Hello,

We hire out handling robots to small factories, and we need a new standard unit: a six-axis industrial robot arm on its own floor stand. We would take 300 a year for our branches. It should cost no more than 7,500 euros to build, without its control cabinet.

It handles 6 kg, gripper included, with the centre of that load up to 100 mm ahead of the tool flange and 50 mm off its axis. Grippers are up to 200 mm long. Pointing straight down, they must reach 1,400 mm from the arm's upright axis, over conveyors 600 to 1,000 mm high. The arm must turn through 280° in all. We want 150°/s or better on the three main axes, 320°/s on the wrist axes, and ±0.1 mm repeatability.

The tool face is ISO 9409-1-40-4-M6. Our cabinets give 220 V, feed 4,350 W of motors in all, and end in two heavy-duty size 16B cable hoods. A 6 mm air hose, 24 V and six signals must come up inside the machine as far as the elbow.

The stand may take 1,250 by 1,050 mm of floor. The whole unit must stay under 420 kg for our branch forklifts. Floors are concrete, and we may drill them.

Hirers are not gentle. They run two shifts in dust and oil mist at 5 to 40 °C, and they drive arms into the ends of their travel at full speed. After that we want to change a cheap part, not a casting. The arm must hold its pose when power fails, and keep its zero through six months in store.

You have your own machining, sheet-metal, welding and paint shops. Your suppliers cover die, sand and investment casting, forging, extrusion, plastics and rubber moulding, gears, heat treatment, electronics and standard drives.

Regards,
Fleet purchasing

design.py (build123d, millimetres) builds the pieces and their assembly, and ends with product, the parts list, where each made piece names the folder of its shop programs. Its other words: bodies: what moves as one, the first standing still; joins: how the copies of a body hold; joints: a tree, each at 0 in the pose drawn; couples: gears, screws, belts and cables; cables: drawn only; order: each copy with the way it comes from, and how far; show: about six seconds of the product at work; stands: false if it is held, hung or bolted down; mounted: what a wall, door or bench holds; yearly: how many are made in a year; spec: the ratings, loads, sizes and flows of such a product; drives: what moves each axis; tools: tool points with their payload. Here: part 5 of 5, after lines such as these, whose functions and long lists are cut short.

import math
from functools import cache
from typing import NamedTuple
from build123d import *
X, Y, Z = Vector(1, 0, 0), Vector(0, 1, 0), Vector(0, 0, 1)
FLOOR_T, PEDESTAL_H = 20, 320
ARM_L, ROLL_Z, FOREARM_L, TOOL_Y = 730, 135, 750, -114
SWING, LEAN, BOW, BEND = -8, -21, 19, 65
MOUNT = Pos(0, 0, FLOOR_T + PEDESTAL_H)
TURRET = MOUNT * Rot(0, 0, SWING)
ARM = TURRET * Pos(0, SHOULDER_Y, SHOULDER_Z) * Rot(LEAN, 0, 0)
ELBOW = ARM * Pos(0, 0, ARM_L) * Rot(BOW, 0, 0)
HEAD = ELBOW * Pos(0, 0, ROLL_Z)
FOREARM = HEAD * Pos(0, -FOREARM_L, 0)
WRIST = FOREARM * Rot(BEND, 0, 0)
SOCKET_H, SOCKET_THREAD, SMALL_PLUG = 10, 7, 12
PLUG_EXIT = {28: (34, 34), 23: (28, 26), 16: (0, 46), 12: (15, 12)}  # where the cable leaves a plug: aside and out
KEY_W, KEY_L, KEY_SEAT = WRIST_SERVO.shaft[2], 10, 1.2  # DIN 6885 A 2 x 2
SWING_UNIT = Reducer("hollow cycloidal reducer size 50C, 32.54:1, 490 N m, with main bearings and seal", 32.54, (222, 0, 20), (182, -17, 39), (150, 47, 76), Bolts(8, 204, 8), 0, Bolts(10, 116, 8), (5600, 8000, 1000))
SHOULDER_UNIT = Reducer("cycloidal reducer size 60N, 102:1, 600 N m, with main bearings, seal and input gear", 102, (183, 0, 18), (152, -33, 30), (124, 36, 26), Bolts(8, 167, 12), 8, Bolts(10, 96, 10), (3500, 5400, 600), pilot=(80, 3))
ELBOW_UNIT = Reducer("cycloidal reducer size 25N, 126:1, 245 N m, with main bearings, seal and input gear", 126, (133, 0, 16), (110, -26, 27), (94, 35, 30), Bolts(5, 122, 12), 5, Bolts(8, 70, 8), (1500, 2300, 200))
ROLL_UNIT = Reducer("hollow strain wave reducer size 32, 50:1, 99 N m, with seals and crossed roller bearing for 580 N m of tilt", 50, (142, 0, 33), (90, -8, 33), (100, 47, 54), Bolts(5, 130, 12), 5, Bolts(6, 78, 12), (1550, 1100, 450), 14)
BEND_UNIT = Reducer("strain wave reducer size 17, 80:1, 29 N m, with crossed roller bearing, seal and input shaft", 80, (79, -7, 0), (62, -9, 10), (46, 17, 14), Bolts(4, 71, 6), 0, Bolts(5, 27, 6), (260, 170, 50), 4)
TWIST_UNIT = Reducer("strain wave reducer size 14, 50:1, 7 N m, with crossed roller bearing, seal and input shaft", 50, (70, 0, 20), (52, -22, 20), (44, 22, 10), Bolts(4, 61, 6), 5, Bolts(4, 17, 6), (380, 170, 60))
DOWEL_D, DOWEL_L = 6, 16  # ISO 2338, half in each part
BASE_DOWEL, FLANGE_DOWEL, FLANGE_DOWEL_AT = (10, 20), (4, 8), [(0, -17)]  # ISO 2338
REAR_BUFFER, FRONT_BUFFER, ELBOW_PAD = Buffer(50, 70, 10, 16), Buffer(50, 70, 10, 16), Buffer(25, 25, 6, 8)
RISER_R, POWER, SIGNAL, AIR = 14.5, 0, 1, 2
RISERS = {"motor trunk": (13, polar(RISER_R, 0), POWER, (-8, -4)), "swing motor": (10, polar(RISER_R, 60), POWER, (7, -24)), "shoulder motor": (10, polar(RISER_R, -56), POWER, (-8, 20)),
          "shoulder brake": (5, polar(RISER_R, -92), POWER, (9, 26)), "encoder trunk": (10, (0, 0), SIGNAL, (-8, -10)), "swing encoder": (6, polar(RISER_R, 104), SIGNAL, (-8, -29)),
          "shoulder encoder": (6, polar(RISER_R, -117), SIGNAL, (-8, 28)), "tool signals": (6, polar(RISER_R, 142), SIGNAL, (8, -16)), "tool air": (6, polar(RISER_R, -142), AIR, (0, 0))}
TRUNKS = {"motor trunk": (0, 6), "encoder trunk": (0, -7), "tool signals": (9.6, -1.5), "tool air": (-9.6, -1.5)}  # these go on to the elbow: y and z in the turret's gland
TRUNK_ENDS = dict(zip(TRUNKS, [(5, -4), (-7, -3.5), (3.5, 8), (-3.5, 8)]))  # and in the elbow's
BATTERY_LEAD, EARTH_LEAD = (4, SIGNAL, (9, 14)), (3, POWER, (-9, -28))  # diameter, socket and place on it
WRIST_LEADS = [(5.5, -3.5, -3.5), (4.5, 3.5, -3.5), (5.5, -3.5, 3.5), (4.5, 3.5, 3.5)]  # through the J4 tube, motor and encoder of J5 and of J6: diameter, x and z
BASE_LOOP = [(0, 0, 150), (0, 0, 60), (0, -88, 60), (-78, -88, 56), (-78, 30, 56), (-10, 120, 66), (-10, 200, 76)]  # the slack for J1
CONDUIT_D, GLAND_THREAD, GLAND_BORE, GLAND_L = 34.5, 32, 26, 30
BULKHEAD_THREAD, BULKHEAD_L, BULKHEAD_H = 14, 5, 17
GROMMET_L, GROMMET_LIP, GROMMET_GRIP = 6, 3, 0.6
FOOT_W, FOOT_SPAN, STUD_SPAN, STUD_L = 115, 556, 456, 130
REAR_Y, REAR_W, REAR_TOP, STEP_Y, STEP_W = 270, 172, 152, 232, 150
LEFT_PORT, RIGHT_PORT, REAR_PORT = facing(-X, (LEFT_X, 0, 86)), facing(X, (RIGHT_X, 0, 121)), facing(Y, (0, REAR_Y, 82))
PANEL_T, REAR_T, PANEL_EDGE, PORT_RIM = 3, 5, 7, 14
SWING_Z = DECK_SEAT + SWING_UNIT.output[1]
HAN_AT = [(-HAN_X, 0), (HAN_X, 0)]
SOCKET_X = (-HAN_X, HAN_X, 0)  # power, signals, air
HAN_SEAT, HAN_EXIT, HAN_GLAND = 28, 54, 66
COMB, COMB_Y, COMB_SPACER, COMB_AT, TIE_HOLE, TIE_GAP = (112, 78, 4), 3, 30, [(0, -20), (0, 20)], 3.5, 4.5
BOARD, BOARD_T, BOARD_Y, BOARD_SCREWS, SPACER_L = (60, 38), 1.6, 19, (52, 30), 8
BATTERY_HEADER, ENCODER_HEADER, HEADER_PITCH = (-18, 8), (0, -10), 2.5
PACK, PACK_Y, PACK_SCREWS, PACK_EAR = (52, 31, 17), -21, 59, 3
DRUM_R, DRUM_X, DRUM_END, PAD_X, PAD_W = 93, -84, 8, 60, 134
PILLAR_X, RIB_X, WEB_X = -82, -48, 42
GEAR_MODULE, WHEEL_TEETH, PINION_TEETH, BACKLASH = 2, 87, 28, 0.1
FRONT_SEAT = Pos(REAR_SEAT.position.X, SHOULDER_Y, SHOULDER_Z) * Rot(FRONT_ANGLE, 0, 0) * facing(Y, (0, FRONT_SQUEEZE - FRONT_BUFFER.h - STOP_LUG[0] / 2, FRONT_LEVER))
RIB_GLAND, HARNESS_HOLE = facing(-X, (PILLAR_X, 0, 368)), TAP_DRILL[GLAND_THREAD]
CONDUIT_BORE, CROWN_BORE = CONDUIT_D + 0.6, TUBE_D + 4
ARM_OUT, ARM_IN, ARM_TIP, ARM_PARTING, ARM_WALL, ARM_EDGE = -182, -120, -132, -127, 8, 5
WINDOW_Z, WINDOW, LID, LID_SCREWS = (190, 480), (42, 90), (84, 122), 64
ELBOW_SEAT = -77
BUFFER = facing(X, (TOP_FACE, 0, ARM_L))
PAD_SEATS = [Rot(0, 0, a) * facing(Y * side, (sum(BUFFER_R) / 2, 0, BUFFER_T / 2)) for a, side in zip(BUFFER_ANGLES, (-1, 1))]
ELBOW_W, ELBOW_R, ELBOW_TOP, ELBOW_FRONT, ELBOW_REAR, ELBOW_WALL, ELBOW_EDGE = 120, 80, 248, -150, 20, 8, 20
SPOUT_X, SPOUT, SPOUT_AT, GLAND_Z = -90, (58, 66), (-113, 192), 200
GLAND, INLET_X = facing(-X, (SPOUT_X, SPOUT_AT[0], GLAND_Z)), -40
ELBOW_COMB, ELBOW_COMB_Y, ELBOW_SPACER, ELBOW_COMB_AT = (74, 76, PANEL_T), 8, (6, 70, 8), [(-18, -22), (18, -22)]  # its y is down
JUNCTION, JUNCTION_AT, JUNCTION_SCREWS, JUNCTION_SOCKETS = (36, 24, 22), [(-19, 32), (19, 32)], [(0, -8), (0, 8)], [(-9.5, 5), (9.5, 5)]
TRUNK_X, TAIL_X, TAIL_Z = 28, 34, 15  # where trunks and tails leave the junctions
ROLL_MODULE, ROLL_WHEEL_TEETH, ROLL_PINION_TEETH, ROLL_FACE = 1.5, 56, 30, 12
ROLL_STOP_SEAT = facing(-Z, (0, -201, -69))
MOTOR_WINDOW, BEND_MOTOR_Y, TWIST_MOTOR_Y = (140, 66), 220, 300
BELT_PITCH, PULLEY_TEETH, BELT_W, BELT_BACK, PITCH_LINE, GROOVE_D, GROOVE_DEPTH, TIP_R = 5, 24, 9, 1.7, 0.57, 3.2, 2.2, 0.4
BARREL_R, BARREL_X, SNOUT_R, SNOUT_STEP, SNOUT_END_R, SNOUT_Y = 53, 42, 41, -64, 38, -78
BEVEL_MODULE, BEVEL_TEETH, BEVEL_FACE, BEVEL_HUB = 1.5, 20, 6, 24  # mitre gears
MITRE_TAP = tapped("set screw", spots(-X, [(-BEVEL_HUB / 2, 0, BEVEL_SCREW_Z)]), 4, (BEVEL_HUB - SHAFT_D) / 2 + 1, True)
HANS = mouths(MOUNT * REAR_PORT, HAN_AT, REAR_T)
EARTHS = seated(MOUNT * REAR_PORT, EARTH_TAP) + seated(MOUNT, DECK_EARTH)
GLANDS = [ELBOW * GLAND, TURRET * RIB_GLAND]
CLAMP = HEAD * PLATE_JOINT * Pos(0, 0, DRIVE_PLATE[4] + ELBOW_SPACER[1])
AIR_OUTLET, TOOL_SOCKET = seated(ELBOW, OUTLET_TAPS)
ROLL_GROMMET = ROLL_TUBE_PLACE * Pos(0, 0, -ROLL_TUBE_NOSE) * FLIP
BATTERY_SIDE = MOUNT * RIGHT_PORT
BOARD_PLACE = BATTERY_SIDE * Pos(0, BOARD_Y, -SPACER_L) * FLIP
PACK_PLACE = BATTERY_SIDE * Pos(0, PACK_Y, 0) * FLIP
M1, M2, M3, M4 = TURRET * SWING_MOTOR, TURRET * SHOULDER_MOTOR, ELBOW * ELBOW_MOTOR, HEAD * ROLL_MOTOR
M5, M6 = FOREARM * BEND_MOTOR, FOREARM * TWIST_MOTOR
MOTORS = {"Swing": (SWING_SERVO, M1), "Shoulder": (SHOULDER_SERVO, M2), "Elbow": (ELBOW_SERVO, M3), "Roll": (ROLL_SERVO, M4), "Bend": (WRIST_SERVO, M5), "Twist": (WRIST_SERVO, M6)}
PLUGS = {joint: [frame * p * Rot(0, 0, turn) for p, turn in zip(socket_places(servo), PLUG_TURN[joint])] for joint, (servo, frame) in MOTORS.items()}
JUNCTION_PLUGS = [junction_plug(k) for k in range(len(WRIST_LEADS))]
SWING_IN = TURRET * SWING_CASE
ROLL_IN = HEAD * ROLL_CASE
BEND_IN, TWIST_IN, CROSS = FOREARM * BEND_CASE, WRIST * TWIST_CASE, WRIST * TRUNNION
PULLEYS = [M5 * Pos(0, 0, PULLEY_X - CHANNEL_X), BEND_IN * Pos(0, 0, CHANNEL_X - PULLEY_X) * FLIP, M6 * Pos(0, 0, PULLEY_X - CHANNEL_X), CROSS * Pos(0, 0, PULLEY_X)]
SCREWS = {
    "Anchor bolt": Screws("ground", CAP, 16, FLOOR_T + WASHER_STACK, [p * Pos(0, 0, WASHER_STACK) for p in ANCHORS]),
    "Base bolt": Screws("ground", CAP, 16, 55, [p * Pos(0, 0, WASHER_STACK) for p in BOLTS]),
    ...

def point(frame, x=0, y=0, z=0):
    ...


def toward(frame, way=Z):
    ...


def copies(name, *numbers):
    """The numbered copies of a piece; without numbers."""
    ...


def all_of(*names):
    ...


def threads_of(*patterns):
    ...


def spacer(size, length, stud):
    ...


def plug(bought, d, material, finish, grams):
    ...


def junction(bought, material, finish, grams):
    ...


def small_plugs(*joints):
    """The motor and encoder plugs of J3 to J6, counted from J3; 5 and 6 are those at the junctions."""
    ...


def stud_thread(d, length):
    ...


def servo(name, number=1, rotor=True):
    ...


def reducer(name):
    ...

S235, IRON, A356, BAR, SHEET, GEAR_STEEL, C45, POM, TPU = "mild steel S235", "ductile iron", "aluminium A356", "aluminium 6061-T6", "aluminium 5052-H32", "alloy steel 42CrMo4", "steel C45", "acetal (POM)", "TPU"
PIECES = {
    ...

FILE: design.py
    "Stud": {"bought": f"ROD M12x{STUD_L}"}, "Stud washer": {"bought": "ISO7089 M12"}, "Stud nut": {"bought": "ISO4032 M12"}, "Bolt washer": {"bought": "ISO7089 M16", "finish": "blackened steel"},
    "Spring washer": {"bought": "spring lock washer DIN 7980 16", "material": "steel", "finish": "blackened steel"},
    "Anchor bolt": {"bought": "floor anchor for concrete: socket screw M16 x 50 with its drop-in sleeve 20 x 65", "material": "steel", "finish": "blackened steel"},
    **{name: {"bought": f"polyurethane buffer {b.d} x {b.h}, {shore} Shore A, with stud M{b.stud} x {b.reach}", "material": TPU, "finish": "black rubber", "threads": stud_thread(b.stud, b.reach)}
       for name, b, shore in (("Rear buffer", REAR_BUFFER, 75), ("Front buffer", FRONT_BUFFER, 75), ("Elbow pad", ELBOW_PAD, 90))},
    **{name: {"bought": "ISO2338 {}x{}".format(*size)} for name, size in (("Dowel", (DOWEL_D, DOWEL_L)), ("Base dowel", BASE_DOWEL))},
    **{name: {"bought": "diamond locating pin {} x {}, hardened and ground, shank m6, relieved head f7".format(*size), "material": "steel", "finish": "steel"}
       for name, size in (("Diamond pin", (DOWEL_D, DOWEL_L)), ("Flange dowel", FLANGE_DOWEL))},
    "Shaft key": {"bought": f"parallel key DIN 6885 A {KEY_W}x{KEY_W}x{KEY_L}", "material": "steel", "finish": "steel"},
    "Swing pinion washer": {"bought": "shaft end washer 6.6 x 30 x 3", "material": "steel", "finish": "blackened steel"},
    "Roll pinion washer": {"bought": "shaft end washer 5.5 x 20 x 2", "material": "steel", "finish": "blackened steel"},
    "Earth lug": {"bought": "ring terminal M4 for the earth wire", "material": "copper", "finish": "brass"},
    "Earth washer": {"bought": "serrated lock washer DIN 6798 A4.3", "material": "steel", "finish": "zinc steel"},
    "Board spacer": spacer(3, SPACER_L, PANEL_T), "Comb spacer": spacer(4, COMB_SPACER, REAR_T), "Elbow spacer": spacer(*ELBOW_SPACER),
    "Battery pack": {"bought": "encoder battery, two ER14505 primary cells 3.6 V 5.4 Ah in a holder with lead and plug", "material": "ABS", "finish": "black plastic", "grams": 55},
    **{name: {"bought": "heavy-duty connector size 16B with locking lever and earth, coded, crimp modules for contacts of 40 A and 16 A 400 V or 10 A 250 V", "material": "aluminium", "finish": "grey paint", "grams": grams}
       for name, grams in (("Base socket", 230), ("Cabinet plug", 310))},
    "Junction": junction("power distribution box with two tails and two sockets M12, M-coded, 6 poles 8 A 630 V", "PA6", "black plastic", 60),
    "Encoder junction": junction("shielded signal distribution box with two tails and two sockets M12, A-coded, 8 poles 2 A 30 V, screens on its metal shell", "zinc", "nickel", 110),
    "Air coupling": {"bought": "bulkhead push-in coupling M14x1 for 6 mm hose, 10 bar", "material": "brass", "finish": "nickel", "threads": stud_thread(BULKHEAD_THREAD, BULKHEAD_L)},
    "Tool socket": {"bought": "panel socket M12, A-coded, 8 poles 2 A, fixing thread M14x1", "material": "brass", "finish": "nickel", "threads": stud_thread(BULKHEAD_THREAD, BULKHEAD_L)},
    "Power plug": plug("angled circular plug M28, keyed, 6 poles 35 A", 28, "aluminium", "black plastic", 110),
    "Elbow plug": plug("angled circular plug M23, keyed, 6 poles 20 A 630 V", 23, "aluminium", "black plastic", 75),
    "Signal plug": plug("circular plug M16, keyed, 7 poles 5 A", 16, "brass", "nickel", 35),
    "Brake plug": plug("circular plug M16, keyed, 2 poles 7 A", 16, "brass", "nickel", 35),
    "Motor plug": plug("angled circular plug M12, M-coded, 6 poles 8 A 630 V", SMALL_PLUG, "PA6", "black plastic", 12),
    "Encoder plug": plug("angled circular plug M12, A-coded, shielded, 8 poles 2 A", SMALL_PLUG, "zinc", "nickel", 22),
    "Conduit saddle": {"bought": f"two-hole saddle clamp for {CONDUIT_D} mm corrugated conduit", "material": "PA6", "finish": "white plastic"},
    "Conduit gland": {"bought": f"conduit fitting M32x1.5 for {CONDUIT_D} mm corrugated conduit, with cable strain relief", "material": "PA6", "finish": "black plastic",
                      "threads": stud_thread(GLAND_THREAD, ELBOW_WALL)},
    **{f"{name} belt": {"bought": f"timing belt HTD {2 * span + BELT_PITCH * PULLEY_TEETH}-5M-{BELT_W}", "material": "rubber CR", "finish": "black rubber"} for name, span in (("Bend", BEND_MOTOR_Y), ("Twist", TWIST_MOTOR_Y))},
    **{f"Wrist bearing {ring}": {"bought": "ball bearing 6811-2RS 55x72x9", "material": "steel", "finish": "steel", "grams": grams} for ring, grams in (("outer", 55), ("inner", 28))},
    **{f"Wheel bearing {ring}": {"bought": "ball bearing 6816 80x100x10", "material": "steel", "finish": "steel", "grams": grams} for ring, grams in (("outer", 100), ("inner", 50))},
    **{f"Shaft bearing {ring}": {"bought": "ball bearing 698-2RS 8x19x6", "material": "steel", "finish": "steel", "grams": grams} for ring, grams in (("outer", 5), ("inner", 2))},
    "Mitre gear": {"bought": f"mitre gear module {BEVEL_MODULE}, {BEVEL_TEETH} teeth, hardened, with keyway", "material": "steel", "finish": "blackened steel", "threads": threads_of(MITRE_TAP)},
}

BODIES = {
    "ground": all_of("Floor plate", "Base", "Swing reducer output", "Swing tube", "Diamond pin-1", "Deck O-ring"),
    "turret": all_of("Turret", "Swing reducer case", "Swing O-ring", "Swing seal", "Wheel bearing outer", "Swing bumper", "Front buffer", "Rear buffer", "Shoulder reducer case", "Shoulder O-ring", "Motor O-ring",
                     "Power plug", "Signal plug", "Brake plug", "Crown grommet", "Rib grommet", "Conduit gland-2", "Grease nipple")
    + servo("Swing", rotor=False) + servo("Shoulder", rotor=False),
    "swing input": all_of("Swing reducer input", "Swing wheel", "Wheel bearing inner"),
    "swing rotor": all_of("Swing servo rotor", "Swing pinion", "Swing pinion washer"),
    "shoulder rotor": all_of("Shoulder servo rotor", "Shoulder reducer input"),
    "lower arm": all_of("Lower arm", "Shoulder reducer output", "Elbow reducer output", "Hub O-ring", "Sealing cap", "Window lid", "Conduit saddle", "Elbow buffer", "Elbow pad",
                        "Shoulder ring", "Elbow ring", "Diamond pin-2", "Diamond pin-3"),
    "elbow": all_of("Elbow housing", "Elbow reducer case", "Elbow O-ring", "Motor hood", "Back panel", "Conduit gland-1", "Roll head", "Roll stop", "Drive plate", "Roll seal", "Roll reducer output",
                    "Elbow servo O-ring", "Roll servo O-ring", "Elbow spacer", "Elbow comb", "Comb grommet", "Junction", "Encoder junction", "Air coupling-2", "Tool socket",
                    "Dowel", "Diamond pin-4", "Diamond pin-5")
    + servo("Elbow", rotor=False) + servo("Roll", rotor=False) + small_plugs(1, 2, 5, 6),
    "elbow rotor": all_of("Elbow servo rotor", "Elbow reducer input"),
    "roll input": all_of("Roll reducer input", "Roll wheel"),
    "roll rotor": all_of("Roll servo rotor", "Roll pinion", "Roll pinion washer"),
    "forearm": all_of("Forearm", "Roll reducer case", "Roll tube", "Roll grommet", "Side cover", "Belly plate", "Motor plate", "Bend belt", "Twist belt", "Bend reducer case", "Wrist bearing outer", "Bearing retainer")
    + servo("Wrist", 1, False) + servo("Wrist", 2, False) + small_plugs(3, 4),
    "bend rotor": ["Wrist servo rotor-1", "Pulley-1", "Pulley flange-1", "Pulley screw-1"],
    "bend input": ["Bend reducer input-1", "Pulley-2", "Pulley flange-2", "Pulley screw-2"],
    "twist rotor": ["Wrist servo rotor-2", "Pulley-3", "Pulley flange-3", "Pulley screw-3"],
    "wrist": all_of("Wrist body", "Wrist pad", "Bend reducer output", "Trunnion", "Wrist bearing inner", "Shaft bearing outer-1", "Shaft bearing outer-2", "Twist reducer case",
                    "Shaft seal", "Trunnion O-ring", "Snout O-ring"),
    "cross shaft": ["Cross shaft-1", "Shaft key-1", "Shaft key-2", "Shaft bearing inner-1", "Shaft bearing inner-2", "Mitre gear-1", "Mitre screw-1", "Pulley-4", "Pulley flange-4", "Pulley screw-4"],
    "twist input": ["Twist reducer input-1", "Mitre gear-2", "Mitre screw-2"],
    "flange": all_of("Twist reducer output", "Tool flange", "Flange dowel"),
}
BODIES = {body: parts + [c for name, s in SCREWS.items() if s.body == body for c in copies(name)] for body, parts in BODIES.items()}

# The pedestal is MAG welded with fillet welds.
WELDS = [pair for k in range(4) for pair in (
    (f"Pedestal side-{k + 1}", "Pedestal top-1"), (f"Pedestal side-{k + 1}", f"Pedestal side-{(k + 1) % 4 + 1}"),
    (f"Pedestal side-{k + 1}", f"Foot-{(k + 2) % 4 + 1}"), (f"Pedestal side-{k + 1}", f"Foot-{(k + 3) % 4 + 1}"),
    (f"Gusset-{2 * k + 1}", f"Pedestal side-{(k + 1) % 4 + 1}"), (f"Gusset-{2 * k + 1}", f"Foot-{(k + 3) % 4 + 1}"),
    (f"Gusset-{2 * k + 2}", f"Pedestal side-{(k + 2) % 4 + 1}"), (f"Gusset-{2 * k + 2}", f"Foot-{k + 1}"))]
HEAD_PIN_COPIES = all_of("Dowel", "Diamond pin-4", "Diamond pin-5")
PRESSED = [("Swing tube-1", "Base-1"), ("Swing seal-1", "Turret-1"), ("Sealing cap-1", "Lower arm-1"), ("Sealing cap-2", "Lower arm-1"), ("Roll seal-1", "Drive plate-1"), ("Roll tube-1", "Forearm-1"),
           ("Diamond pin-1", "Base-1"), ("Diamond pin-2", "Lower arm-1"), ("Diamond pin-3", "Lower arm-1"), *[(pin, "Roll head-1") for pin in HEAD_PIN_COPIES],
           ("Base dowel-1", "Pedestal top-1"), ("Base dowel-2", "Pedestal top-1"), ("Flange dowel-1", "Tool flange-1"), ("Wheel bearing inner-1", "Swing wheel-1"),
           ("Crown grommet-1", "Turret-1"), ("Rib grommet-1", "Turret-1"), ("Roll grommet-1", "Roll tube-1"), ("Comb grommet-1", "Elbow comb-1"),
           ("Wrist bearing inner-1", "Trunnion-1"), ("Shaft seal-1", "Trunnion-1"), ("Shaft bearing inner-1", "Cross shaft-1"), ("Shaft bearing inner-2", "Cross shaft-1"),
           *[(f"Pulley flange-{k}", f"Pulley-{k}") for k in range(1, 5)]]


def hinge(name, on, moves, frame, axis, travel=None, pose=0):
    joint = {"name": name, "type": "hinge", "on": on, "moves": moves, "at": point(frame), "axis": toward(frame, axis)}
    return {**joint, "range": [a - pose for a in travel]} if travel else joint


def rotor_hinge(body, on, frame, axis):
    return hinge(body, on, body, frame, axis)


def geared(name, ratio, follows, slow="output"):
    return {"follows": follows, "drive": name.lower(), "ratio": ratio, "between": [f"{name} reducer input-1", f"{name} reducer {slow}-1"], "unit": True}


def drive(joint, motor, number, rated, peak, speed):
    return {"joint": joint, "by": [f"{motor} servo stator-{number}", f"{motor} servo rotor-{number}"], "rated": rated, "peak": peak, "speed": speed, "brake": True}


# ---------------------------------------------------------------- cables
def on(body, frame, *points):
    return [(body, Vector(point(frame, *p))) for p in points]


def plug_end(body, joint, number, run):
    """The last two corners of a cable that ends in a servo's plug."""
    aside, out = PLUG_EXIT[MOTORS[joint][0].sockets[number][0]]
    return on(body, PLUGS[joint][number], (aside + run, 0, out) if aside else (0, 0, out + run), (aside, 0, out))


def cable(d, *legs, radius=0, finish="black rubber"):
    """Straight runs from corner to corner, with a bend of 3.3 diameters or the given radius at each."""
    bodies, spots = zip(*[corner for leg in legs for corner in leg])
    ways = [(b - a).normalized() for a, b in zip(spots, spots[1:])]
    through = [(bodies[0], spots[0], ways[0])]
    for body, corner, a, b in zip(bodies[1:], spots[1:], ways, ways[1:]):
        setback = max(radius, 3.3 * d) * math.tan(math.radians(a.get_angle(b)) / 2)
        through += [(body, corner - a * setback, a), (body, corner + b * setback, b)] if setback > 0.5 else [(body, corner, b)]
    through.append((bodies[-1], spots[-1], ways[-1]))
    return {"d": d, "finish": finish, "through": [[body, [round(v, 2) for v in p], [round(v, 4) for v in way]] for body, p, way in through]}


def bundled(path, offset):
    """The corners of a cable that keeps its place in a bundle, from this offset at the start of the bundle's path."""
    path = [Vector(p) for p in path]
    ways, found = [(b - a).normalized() for a, b in zip(path, path[1:])], [path[0] + offset]
    for corner, a, b in zip(path[1:], ways, ways[1:]):
        found.append(found[-1] + a * ((corner - found[-1]).dot(a + b) / a.dot(a + b)))
    return [tuple(p) for p in found]


def at_socket(socket, pin, y):
    """From behind a socket, through the comb."""
    x, z = SOCKET_X[socket] + pin[0], REAR_PORT.position.Z + pin[1]
    return on("ground", MOUNT, (x, REAR_Y + REAR_T - (BULKHEAD_L if socket == AIR else 14), z), (x, y, z))


def riser(name, top, *legs):
    """From its socket round the base and up the J1 tube; the 0.7 m between the comb and the crown's grommet lie free and take up the swing."""
    d, at, socket, pin = RISERS[name]
    loop = bundled(BASE_LOOP, Vector(at).rotate(Axis.Z, SWING))
    return cable(d, at_socket(socket, pin, 205), on("ground", MOUNT, *reversed(loop)), on("turret", TURRET, (*at, top)), *legs, radius=23)


def trunk(name):
    y, z = RIB_GLAND.position.Y + TRUNKS[name][0], RIB_GLAND.position.Z + TRUNKS[name][1]
    return riser(name, z, on("turret", TURRET, (RIB_X + 5, y, z), (PILLAR_X - 9, y, z)))


def from_gland(name, x, *legs):
    """A trunk's end in the elbow, from its place in the gland to a first corner at x."""
    _, y, z = GLAND.position + (0, *TRUNK_ENDS[name])
    return cable(RISERS[name][0], on("elbow", ELBOW, (SPOUT_X - 9, y, z), (x, y, z)), *legs)


def to_junction(name, side, x, down):
    """Down the left wall to the height of its junction, with a corner there at each x in down, and through the comb into the junction's back."""
    y, z = GLAND.position.Y + TRUNK_ENDS[name][0], ROLL_Z - JUNCTION_AT[0][1]
    return from_gland(name, x, on("elbow", ELBOW, *[(across, y, z) for across in (*down, side * TRUNK_X)]), on("elbow", CLAMP, (side * TRUNK_X, JUNCTION_AT[0][1], ELBOW_COMB[2])))


def to_outlet(name, x, outlet):
    return from_gland(name, x, on("elbow", outlet, (0, 0, -x - ELBOW_W / 2), (0, 0, -BULKHEAD_L)))


def tail(x, way, run):
    """Out of a junction's top (way -1) or bottom (way 1)."""
    return on("elbow", CLAMP, *[(x, JUNCTION_AT[0][1] + way * (JUNCTION[1] / 2 + reach), ELBOW_COMB[2] + TAIL_Z) for reach in (0, run)])


def to_wrist(k, run, *legs):
    """From its plug into the comb's grommet, and straight along the J4 axis to the tube's; the 0.3 m between the two take up the roll."""
    (d, x, z), (aside, out) = WRIST_LEADS[k], PLUG_EXIT[SMALL_PLUG]
    return cable(d, on("elbow", JUNCTION_PLUGS[k], (aside, 0, out)), on("elbow", CLAMP, (x, -z, ELBOW_COMB[2] + JUNCTION[2] + out), (x, -z, ELBOW_COMB[2] - GROMMET_L)),
                 on("forearm", ROLL_GROMMET, (x, z, -GROMMET_L), (x, z, run)), *legs)


def conduit():
    """The trunks, the hose and the tool's cable run in it unbroken; they are drawn only outside it"""
    x, (gland, start) = ARM_OUT - PANEL_T - CONDUIT_BORE / 2, GLANDS
    through = [("turret", start, (0, 0, 9), Z), ("turret", start, (0, 0, GLAND_L), Z), ("turret", TURRET, (-238, -22, 314), Vector(-1, 0.15, -0.4)),
               ("turret", TURRET, (-335, 18, 392), Vector(0.15, 0.05, 1)),
               *[("lower arm", ARM, (x, 0, z + dz), Z) for z in WINDOW_Z for dz in (-12, 12)], ("lower arm", ARM, (x, 34, 633), Vector(0, 0.08, 1)),
               ("elbow", ELBOW, (-231, 5, 60), Vector(-0.2, -0.05, 1)), ("elbow", ELBOW, (-225, -48, 159), Vector(0.55, -1.35, 1)), ("elbow", gland, (0, 0, GLAND_L), -Z), ("elbow", gland, (0, 0, 9), -Z)]
    return {"d": CONDUIT_D, "finish": "black plastic", "through": [[body, point(frame, *p), toward(frame, way.normalized())] for body, frame, p, way in through]}


def floor_cable(d, socket, *run):
    return cable(d, on("ground", HANS[socket], (0, HAN_GLAND, HAN_EXIT)), on("ground", Location(), (HAN_AT[socket][0], REAR_Y + REAR_T + HAN_EXIT, FLOOR_T + d / 2 + 0.2), *run))


CABLES = [
    floor_cable(22, POWER, (110, 292, 31.2), (310, 292, 31.2), (385, 335, 31.2)),
    floor_cable(12, SIGNAL, (230, 356, 26.2), (400, 368, 26.2), (445, 300, 26.2)),
    riser("swing motor", 396, on("turret", TURRET, (75, 10, 384), (122, 50, 330), (132, 150, 335), (134, 178, 400)), plug_end("turret", "Swing", 0, 36)),
    riser("swing encoder", 420, on("turret", TURRET, (75, 24, 405), (135, 60, 350), (146, 100, 308), (177, 111, 360), (189, 111, 410), (180, 111, 456)), plug_end("turret", "Swing", 1, 30)),
    riser("shoulder motor", 380, on("turret", TURRET, (50, -55, 372), (66, -95, 345)), plug_end("turret", "Shoulder", 0, 46)),
    riser("shoulder brake", 368, on("turret", TURRET, (20, -54, 338), (130, -120, 320)), plug_end("turret", "Shoulder", 1, 30)),
    riser("shoulder encoder", 392, on("turret", TURRET, (40, -20, 385), (80, -70, 335), (150, -166, 324), (190, -166, 329), (222, -157, 345)), plug_end("turret", "Shoulder", 2, 12)),
    *map(trunk, TRUNKS),
    conduit(),
    to_junction("motor trunk", -1, -39, []),
    to_junction("encoder trunk", 1, -43, [-43]),
    to_outlet("tool signals", -34.5, TOOL_SOCKET),
    to_outlet("tool air", -34.5, AIR_OUTLET),
    cable(7, tail(-TRUNK_X, 1, 34), plug_end("elbow", "Elbow", 0, 26)),
    cable(4.5, tail(TRUNK_X, 1, 38), plug_end("elbow", "Elbow", 1, 38)),
    cable(5.5, tail(-TAIL_X, -1, 39.5), plug_end("elbow", "Roll", 0, 0)[1:]),
    cable(4.5, tail(TAIL_X, -1, 43.5), plug_end("elbow", "Roll", 1, 0)[1:]),
    to_wrist(0, 20, on("forearm", FOREARM, (-14, 328, -30)), plug_end("forearm", "Bend", 0, 20)),
    to_wrist(1, 16, on("forearm", FOREARM, (-2, 330, -42), (-31, 280, -45)), plug_end("forearm", "Bend", 1, 16)),
    to_wrist(2, 30, plug_end("forearm", "Twist", 0, 19)),
    to_wrist(3, 30, plug_end("forearm", "Twist", 1, 16)),
    *[cable(1.5, on("ground", PACK_PLACE, (x, -PACK[1] / 2, 12), (x, -PACK[1] / 2 - 5, 12)), on("ground", BOARD_PLACE, (x, 19, 24), (x, BATTERY_HEADER[1], 24), (x, BATTERY_HEADER[1], BOARD_T)), finish=colour)
      for x, colour in ((BATTERY_HEADER[0], "red plastic"), (BATTERY_HEADER[0] + HEADER_PITCH, "black plastic"))],
    cable(BATTERY_LEAD[0], at_socket(*BATTERY_LEAD[1:], 170), on("ground", MOUNT, (50, 70, 110)), on("ground", BOARD_PLACE, (*ENCODER_HEADER, 70), (*ENCODER_HEADER, BOARD_T)), finish="grey plastic"),
    cable(EARTH_LEAD[0], at_socket(*EARTH_LEAD[1:], 215), on("ground", EARTHS[0], (5, 0, 55), (5, 0, 1)), finish="green plastic"),
    cable(EARTH_LEAD[0], on("ground", EARTHS[0], (-5, 0, 1), (-5, 0, 70)), on("ground", MOUNT, (30, 100, 40)), on("ground", EARTHS[1], (5, 0, 60), (5, 0, 1)), finish="green plastic"),
]


# ---------------------------------------------------------------- order of assembly
def put(names, frame=None, way=Z, travel=60):
    names = [c for name in ([names] if isinstance(names, str) else names) for c in ([name] if name[0] == "@" else all_of(name))]
    return [{"put": names, "from": toward(frame, way), "travel": travel} if frame else {"put": names}]


def by_window(names, drop):
    """Plugs that come in by the elbow's window and go up onto their sockets."""
    return [{"put": [name], "path": [toward(ELBOW, -Z * drop), toward(ELBOW, Y * 90)]} for name in names]


def fasten(name, *numbers, clear_by=15):
    """Screws go in along their axes, those of one direction in one step."""
    s, steps = SCREWS[name], {}
    for k in numbers or range(1, len(s.places) + 1):
        steps.setdefault(tuple(round(v, 4) for v in toward(s.places[k - 1])), []).append(f"{name}-{k}")
    return [{"put": names, "from": list(way), "travel": s.length + clear_by} for way, names in steps.items()]


def group(name, *steps):
    return [{"group": name, "steps": [step for some in steps for step in some]}]


def ringed(name):
    return group(f"{name} unit", put(reducer(name)), [{"put": [f"{name} O-ring-1"], "in_place": "opened"}])


def washers(way, *numbers):
    """They come in along way, over their holes, and are lowered."""
    return [[{"put": copies(name, *numbers), "path": [toward(WORLD, Z * 30), toward(WORLD, -way * 120)]}] for name in ("Bolt washer", "Spring washer")]


def pulley(k):
    """A pulley with its flange pressed on, slid over the key of its shaft and locked on the flat."""
    place = PULLEYS[k - 1]
    return group(f"pulley {k}", put(f"Pulley-{k}"), put(f"Pulley flange-{k}", place, Z, 10)) + put(f"@pulley {k}", place, Z, 40) + fasten("Pulley screw", k, clear_by=30)


def wrist_motor(k):
    place = (M5, M6)[k - 1]
    numbers = range(4 * k - 3, 4 * k + 1)
    return (group(f"wrist motor {k}", put(f"Motor plate-{k}"), put(servo("Wrist", k), place, -Z, 40), fasten("Wrist servo screw", *numbers), pulley(2 * k - 1))
            + put(f"@wrist motor {k}", place, Z, 150) + fasten("Motor plate screw", *numbers))


# The harness is drawn in before the covers go on, and the split grommets are closed round it; here they go in empty
# J4's three face joints, J5's output face, the covers and the panels are closed with liquid gasket, and the gear rooms and the wrist are filled with grease; neither is drawn
WORLD = Location()
ORDER = [step for some in (
    put("Floor plate"), *washers(-Z, 1, 2, 3, 4), fasten("Anchor bolt"), put("Stud", WORLD, Z, 30),
    group("pedestal", put("Pedestal top"), put(copies("Pedestal side", 1, 3), WORLD, -Z, 30), put(copies("Pedestal side", 2, 4), WORLD, -Z, 310), put("Foot", WORLD, -Z, 30),
          put(copies("Gusset", 1, 3, 5, 7), WORLD, Z, 330), put(copies("Gusset", 2, 4, 6, 8), WORLD, Z, 330)),
    put("@pedestal", WORLD, Z, 130), put("Stud washer", WORLD, Z, 330), put("Stud nut", WORLD, Z, 330), put("Base dowel", WORLD, Z, 20),

    group("column",
          put("Base"), put("Swing tube", WORLD, Z, 50), put("Diamond pin-1", WORLD, Z, 30), put("Deck O-ring", WORLD, Z, 140),
          put("Earth lug-2", WORLD, -Z, 180), put("Earth washer-2", WORLD, -Z, 180), fasten("Earth screw", 2, clear_by=180), fasten("Base grease plug"),
          group("turret", put("Turret"), put("Swing seal", WORLD, -Z, 120),
                group("swing gearing", ringed("Swing"), put("@Swing unit"), put("Swing wheel", WORLD, Z, 20), fasten("Swing wheel screw"),
                      put(["Wheel bearing outer", "Wheel bearing inner"], WORLD, Z, 20)),
                put("@swing gearing", WORLD, -Z, 110), fasten("Swing case screw"), put("Swing bumper", WORLD, -Z, 70), fasten("Bumper screw"), fasten("Turret grease plug"), put("Grease nipple", TURRET, X, 40)),
          put("@turret", WORLD, Z, 150), fasten("Swing output screw", clear_by=150), put("Stop post", WORLD, Y, 140), fasten("Post screw")),
    put("@column", WORLD, Z, 20), *washers(-Y, 5, 6), *washers(Y, 7, 8), fasten("Base bolt"),
    group("battery", put("Battery panel"), put("Board spacer", BATTERY_SIDE, -Z, 10), put("Battery board", BATTERY_SIDE, -Z, 10), fasten("Board screw"), put("Battery pack", BATTERY_SIDE, -Z, 20), fasten("Battery screw")),
    put("@battery", BATTERY_SIDE, Z, 40), fasten("Battery panel screw"),
    group("sockets", put("Connector panel"), put("Earth lug-1", WORLD, -Y, 10), put("Earth washer-1", WORLD, -Y, 10), fasten("Earth screw", 1), put("Air coupling-1", WORLD, Y, 10),
          *[put([f"Base socket-{k}", f"Cabinet plug-{k}"], WORLD, Y, 30) for k in (1, 2)], fasten("Socket screw"), put("Comb spacer", WORLD, -Y, 15), put("Cable comb", WORLD, -Y, 10), fasten("Comb screw")),
    put("@sockets", WORLD, Y, 60), fasten("Connector panel screw"), put("Left panel", WORLD, -X, 20), fasten("Left panel screw"),
    group("swing motor", put(servo("Swing")), put("Swing pinion", WORLD, -Z, 60), put("Swing pinion washer", WORLD, -Z, 10), fasten("Swing pinion screw")),
    put("Crown grommet", WORLD, Z, 250), put("Rib grommet", TURRET, X, 200), put("Motor O-ring-1", WORLD, Z, 250), put("@swing motor", WORLD, Z, 250), fasten("Swing servo screw"),

    ringed("Shoulder"), put("@Shoulder unit", TURRET, -X, 220), fasten("Shoulder case screw"),
    put("Motor O-ring-2", TURRET, X, 160), put(servo("Shoulder"), TURRET, X, 160), fasten("Shoulder servo screw"), fasten("Shoulder gear screw"),
    put(["Power plug-1", "Signal plug-1"], TURRET, X, 20), put(["Power plug-2", "Brake plug-1", "Signal plug-2"], WORLD, -Z, 15),
    put("Conduit gland-2", TURRET, -X, 30), put("Rear buffer", WORLD, Z, 30), put("Front buffer", TURRET * FRONT_SEAT, Z, 30),
    group("lower arm", put("Lower arm"), put(copies("Diamond pin", 2, 3), ARM, X, 40), put("Hub O-ring", ARM, X, 60), put("Elbow buffer", ARM, X, 20), fasten("Buffer screw"),
          *[put(f"Elbow pad-{k}", ARM * BUFFER * seat, Z, 15) for k, seat in enumerate(PAD_SEATS, 1)], fasten("Hub grease plug", clear_by=60)),
    put("@lower arm", ARM, -X, 140), put("Shoulder ring", ARM, -X, 60), fasten("Shoulder output screw"), put("Sealing cap-1", ARM, -X, 60),

    group("elbow", put("Elbow housing"), ringed("Elbow"), put("@Elbow unit", ELBOW, -X, 80), fasten("Elbow case screw"),
          fasten("Elbow grease plug"), put("Elbow servo O-ring", ELBOW, X, 110), put(servo("Elbow"), ELBOW, X, 150), fasten("Elbow servo screw"),
          fasten("Elbow gear screw"), put(small_plugs(1), ELBOW, -Y, 20), put(["Conduit gland-1", "Air coupling-2", "Tool socket"], ELBOW, -X, 20)),
    put("@elbow", ELBOW, X, 80), put("Elbow ring", ARM, -X, 60), fasten("Elbow output screw"), put("Sealing cap-2", ARM, -X, 60),

    group("upper arm",
          put("Forearm"), fasten("Dog screw"), fasten("Striker screw"), group("roll tube", put("Roll tube"), put("Roll grommet", FOREARM, -Y, 10)), put("@roll tube", FOREARM, Y, 135),
          group("wrist", put("Wrist body"), put("Wrist pad-1", WRIST, Z, 15), put("Wrist pad-2", WRIST, -Z, 15), fasten("Pad screw"), fasten("Wrist grease plug"),
                put("Trunnion O-ring", CROSS, Z, 10), put("Snout O-ring", TWIST_IN, Z, 10)), put("@wrist", FOREARM, -Y, 140),
          put(reducer("Bend"), FOREARM, X, 40), fasten("Bend case screw"), fasten("Bend output screw", clear_by=90),
          group("trunnion", put("Trunnion"), put("Shaft seal", CROSS, Z, 15), put(["Shaft bearing outer-1", "Shaft bearing inner-1"], CROSS, -Z, 15), put("Cross shaft", CROSS, Z, 60),
                put(["Shaft bearing outer-2", "Shaft bearing inner-2"], CROSS, Z, 30), put(copies("Shaft key", 1, 2), CROSS, X, 10), put("Mitre gear-1", CROSS, -Z, 25), fasten("Mitre screw", 1)),
          put("@trunnion", CROSS, Z, 70), put(["Wrist bearing outer", "Wrist bearing inner"], CROSS, Z, 50), fasten("Trunnion screw"), put("Bearing retainer", CROSS, Z, 40), fasten("Retainer screw"),
          group("twist gearing", put(reducer("Twist")), put("Mitre gear-2", TWIST_IN, -Z, 25), fasten("Mitre screw", 2)),
          put("@twist gearing", TWIST_IN, Z, 80), fasten("Twist case screw"),
          group("flange", put("Tool flange"), put("Flange dowel", TWIST_IN, -Z, 10)), put("@flange", TWIST_IN, Z, 15), fasten("Flange screw"),
          pulley(2), pulley(4), wrist_motor(1), wrist_motor(2), [{"put": [f"{name} belt-1"], "in_place": "wound"} for name in ("Bend", "Twist")], put(small_plugs(3, 4), FOREARM, -Z, 60),
          put(reducer("Roll"), HEAD, Y, 140), fasten("Roll case screw"),
          group("head", put("Roll head"), put(HEAD_PIN_COPIES, HEAD, Y, 20), fasten("Head grease plug"), put("Roll stop", HEAD * ROLL_STOP_SEAT, Z, 20), fasten("Roll stop screw")),
          put("@head", HEAD, Y, 130), fasten("Roll reducer screw", clear_by=60), put("Roll wheel", HEAD, Y, 60), fasten("Roll wheel screw"),
          group("roll motor", put("Drive plate"), put("Roll seal", HEAD, Y, 15), put("Elbow spacer", HEAD, Y, 15), put("Roll servo O-ring", HEAD, Y, 10),
                put(servo("Roll"), HEAD, Y, 40), fasten("Roll servo screw"), put("Roll pinion", HEAD, -Y, 35),
                put("Roll pinion washer", HEAD, -Y, 10), fasten("Roll pinion screw")),
          put("@roll motor", HEAD, Y, 60), fasten("Drive plate screw")),
    put("@upper arm", HEAD, -Y, 160), fasten("Head screw", clear_by=120),

    put("Window lid", ARM, -X, 20), put("Conduit saddle", ARM, -X, 30), fasten("Saddle screw"),
    put("Motor hood", ELBOW, X, 80), fasten("Hood screw"), fasten("Drain screw"),
    group("junctions", put("Elbow comb"), put(["Junction", "Encoder junction"], ELBOW, Y, 10), fasten("Junction screw")),
    put("@junctions", ELBOW, Y, 100), fasten("Elbow comb screw", clear_by=90), put("Comb grommet", ELBOW, Y, 100), by_window(small_plugs(2), 10), put(small_plugs(5, 6), ELBOW, Y, 80),
    put("Back panel", ELBOW, Y, 20), fasten("Back panel screw"),
    put("Belly plate", FOREARM, -Z, 20), fasten("Belly screw"), put("Side cover-1", FOREARM, X, 35), put("Side cover-2", FOREARM, -X, 35), fasten("Cover screw"),
) for step in some]

product = {
    "name": "Six-axis industrial robot arm, 6 kg, on a welded pedestal",
    "yearly": 300,
    "pieces": PIECES,
    "bodies": BODIES,
    "stands": False,
    "mounted": all_of("Floor plate", "Anchor bolt"),
    "joins": [[*pair, "weld"] for pair in WELDS] + [[*pair, "press"] for pair in PRESSED],
    "joints": [
        hinge("swing", "ground", "turret", TURRET * Pos(0, 0, SWING_Z), Z, (-160, 160), SWING),
        hinge("shoulder", "turret", "lower arm", ARM * Pos(DRUM_X, 0, 0), X, (-66, 135), LEAN),
        hinge("elbow", "lower arm", "elbow", ELBOW * Pos(ELBOW_SEAT, 0, 0), X, (-145, 75), BOW),
        hinge("roll", "elbow", "forearm", ROLL_IN, Z, (-165, 165)),
        hinge("bend", "forearm", "wrist", WRIST, X, (-135, 135), BEND),
        hinge("twist", "wrist", "flange", TWIST_IN, Z, (-360, 360)),
        rotor_hinge("swing input", "turret", SWING_IN, -Z), rotor_hinge("swing rotor", "turret", M1, -Z),
        rotor_hinge("shoulder rotor", "turret", M2, -Z), rotor_hinge("elbow rotor", "elbow", M3, -Z),
        rotor_hinge("roll input", "elbow", ROLL_IN, Z), rotor_hinge("roll rotor", "elbow", M4, -Z),
        rotor_hinge("bend input", "forearm", BEND_IN, -Z), rotor_hinge("bend rotor", "forearm", M5, Z),
        rotor_hinge("twist input", "wrist", TWIST_IN, Z), rotor_hinge("cross shaft", "wrist", CROSS * Pos(0, 0, BARREL_X), Z), rotor_hinge("twist rotor", "forearm", M6, Z),
    ],
    "couples": [
        geared("Swing", -SWING_UNIT.ratio, "swing input"),
        {"follows": "swing rotor", "drive": "swing input", "ratio": -WHEEL_TEETH / PINION_TEETH, "between": ["Swing pinion-1", "Swing wheel-1"]},
        geared("Shoulder", SHOULDER_UNIT.ratio, "shoulder rotor"),
        geared("Elbow", -ELBOW_UNIT.ratio, "elbow rotor"),
        geared("Roll", -ROLL_UNIT.ratio, "roll input", "case"),
        {"follows": "roll rotor", "drive": "roll input", "ratio": -ROLL_WHEEL_TEETH / ROLL_PINION_TEETH, "between": ["Roll pinion-1", "Roll wheel-1"]},
        geared("Bend", -BEND_UNIT.ratio, "bend input"),
        {"follows": "bend rotor", "drive": "bend input", "between": ["Pulley-1", "Pulley-2"], "belt": "Bend belt-1"},
        geared("Twist", -TWIST_UNIT.ratio, "twist input"),
        {"follows": "cross shaft", "drive": "twist input", "ratio": -1, "between": ["Mitre gear-1", "Mitre gear-2"]},
        {"follows": "twist rotor", "drive": "cross shaft", "between": ["Pulley-3", "Pulley-4"], "belt": "Twist belt-1"},
    ],
    # Motor torque x ratio x efficiency (0.8 cycloidal, 0.7 strain wave, 0.5 for J4's with its sealed hollow input), and no more than the reducer bears.
    # The peaks are for stops. With J1, J2 and J3 at full speed together the tilt on J4's bearing comes to 460 N m, of the 580 that it bears.
    "drives": [
        drive("swing", "Swing", 1, 385, 1150, 178), drive("shoulder", "Shoulder", 1, 600, 1500, 176), drive("elbow", "Elbow", 1, 240, 610, 210),
        drive("roll", "Roll", 1, 59, 175, 385), drive("bend", "Wrist", 1, 18, 53, 375), {**drive("twist", "Wrist", 2, 7, 23, 600), "with": "bend"},
    ],
    "tools": [{"on": "Tool flange-1", "at": point(WRIST, 0, TOOL_Y, 0), "payload_kg": 6}],
    # The cabinet (220 V, 5 kVA) is not part of this product. It holds the fuses and the earth-leakage breaker, the six drivers, the 24 V supply and the two-channel stop circuit, which cuts the drivers and drops the brakes.
    # Motor rail: drivers 1 to 6, 220 V three-phase; 6, 9.9, 4.2, 2.5, 1.1 and 1.1 A, three times that at peak. 22 mm floor cable, left socket, 40 A contacts for J1 and J2 and 16 A for the others.
    #   J1 and J2: 4 x 1.5 mm2 each, up the J1 tube to the 35 A plugs. Motor trunk: 4 x 1 for J3, 12 x 0.5 for J4 to J6 and 8 x 0.25 for the brakes; from its junction by tails to J3's 20 A plug and J4's 8 A plug, and by M-coded 8 A plugs to J5 and J6.
    # Earth: from the left socket to a screw on the panel and one in the base, and by a core of each motor cable to that servo and its link. The lower arm carries only sheathed cables in their conduit.
    # Brake rail: the cabinet's supply, 24 V 3.5 A, one output a brake; two cores of each motor cable, and a cable of its own on J2.
    # Encoder rail: each driver, 5 V 0.15 A with its RS-485 pair. 12 mm floor cable, right socket; a cable each to J1 and J2, and the encoder trunk, 24 x 0.14 mm2 in a screen, to a junction of its own.
    #   That one and its plugs are of metal and carry the screen on to each encoder. They are A-coded, and fit no motor socket.
    # Back-up rail: the battery pack, 3.6 V 0.6 mA, by the battery board to all six encoders.
    # Tool rail: the cabinet's 24 V 2 A and six signals, from the right socket, and a 6 mm air hose from the coupling between the sockets; both end in the elbow's left wall.
    # The cables are of torsion grade, for 360 degrees in 80 diameters. J1 twists the 13 mm trunk 360 in 120, and J4 the 5.5 mm leads 360 in 120; these are gripped with 3 mm of slack.
    # The ties at the base's comb are left off
    # The harness is drawn in from the elbow, and its crimped contacts then snap into the sockets; the wrist's leads pass the J4 tube before their plugs are fitted.
    "cables": CABLES,
    "order": ORDER,
    "show": [
        {"move": {"swing": -55, "shoulder": 50, "elbow": -5, "bend": -20, "twist": 90}, "seconds": 1.3},
        {"move": {"shoulder": 66, "elbow": -8, "bend": -33}, "seconds": 0.6},
        {"move": {"swing": 10, "shoulder": 15, "elbow": -30, "roll": 120, "bend": -20, "twist": -90}, "seconds": 1.3},
        {"move": {"swing": 110, "shoulder": 62, "elbow": 0, "roll": 0, "bend": -37, "twist": -270}, "seconds": 1.4},
        {"move": {"swing": 0, "shoulder": 0, "elbow": 0, "roll": 0, "bend": 0, "twist": 0}, "seconds": 1.4},
    ],
    "spec": {"grams": 382000, "volts": 220, "watts": 4350, "mates": [["Tool flange-1", "PCD 40"]]},
}
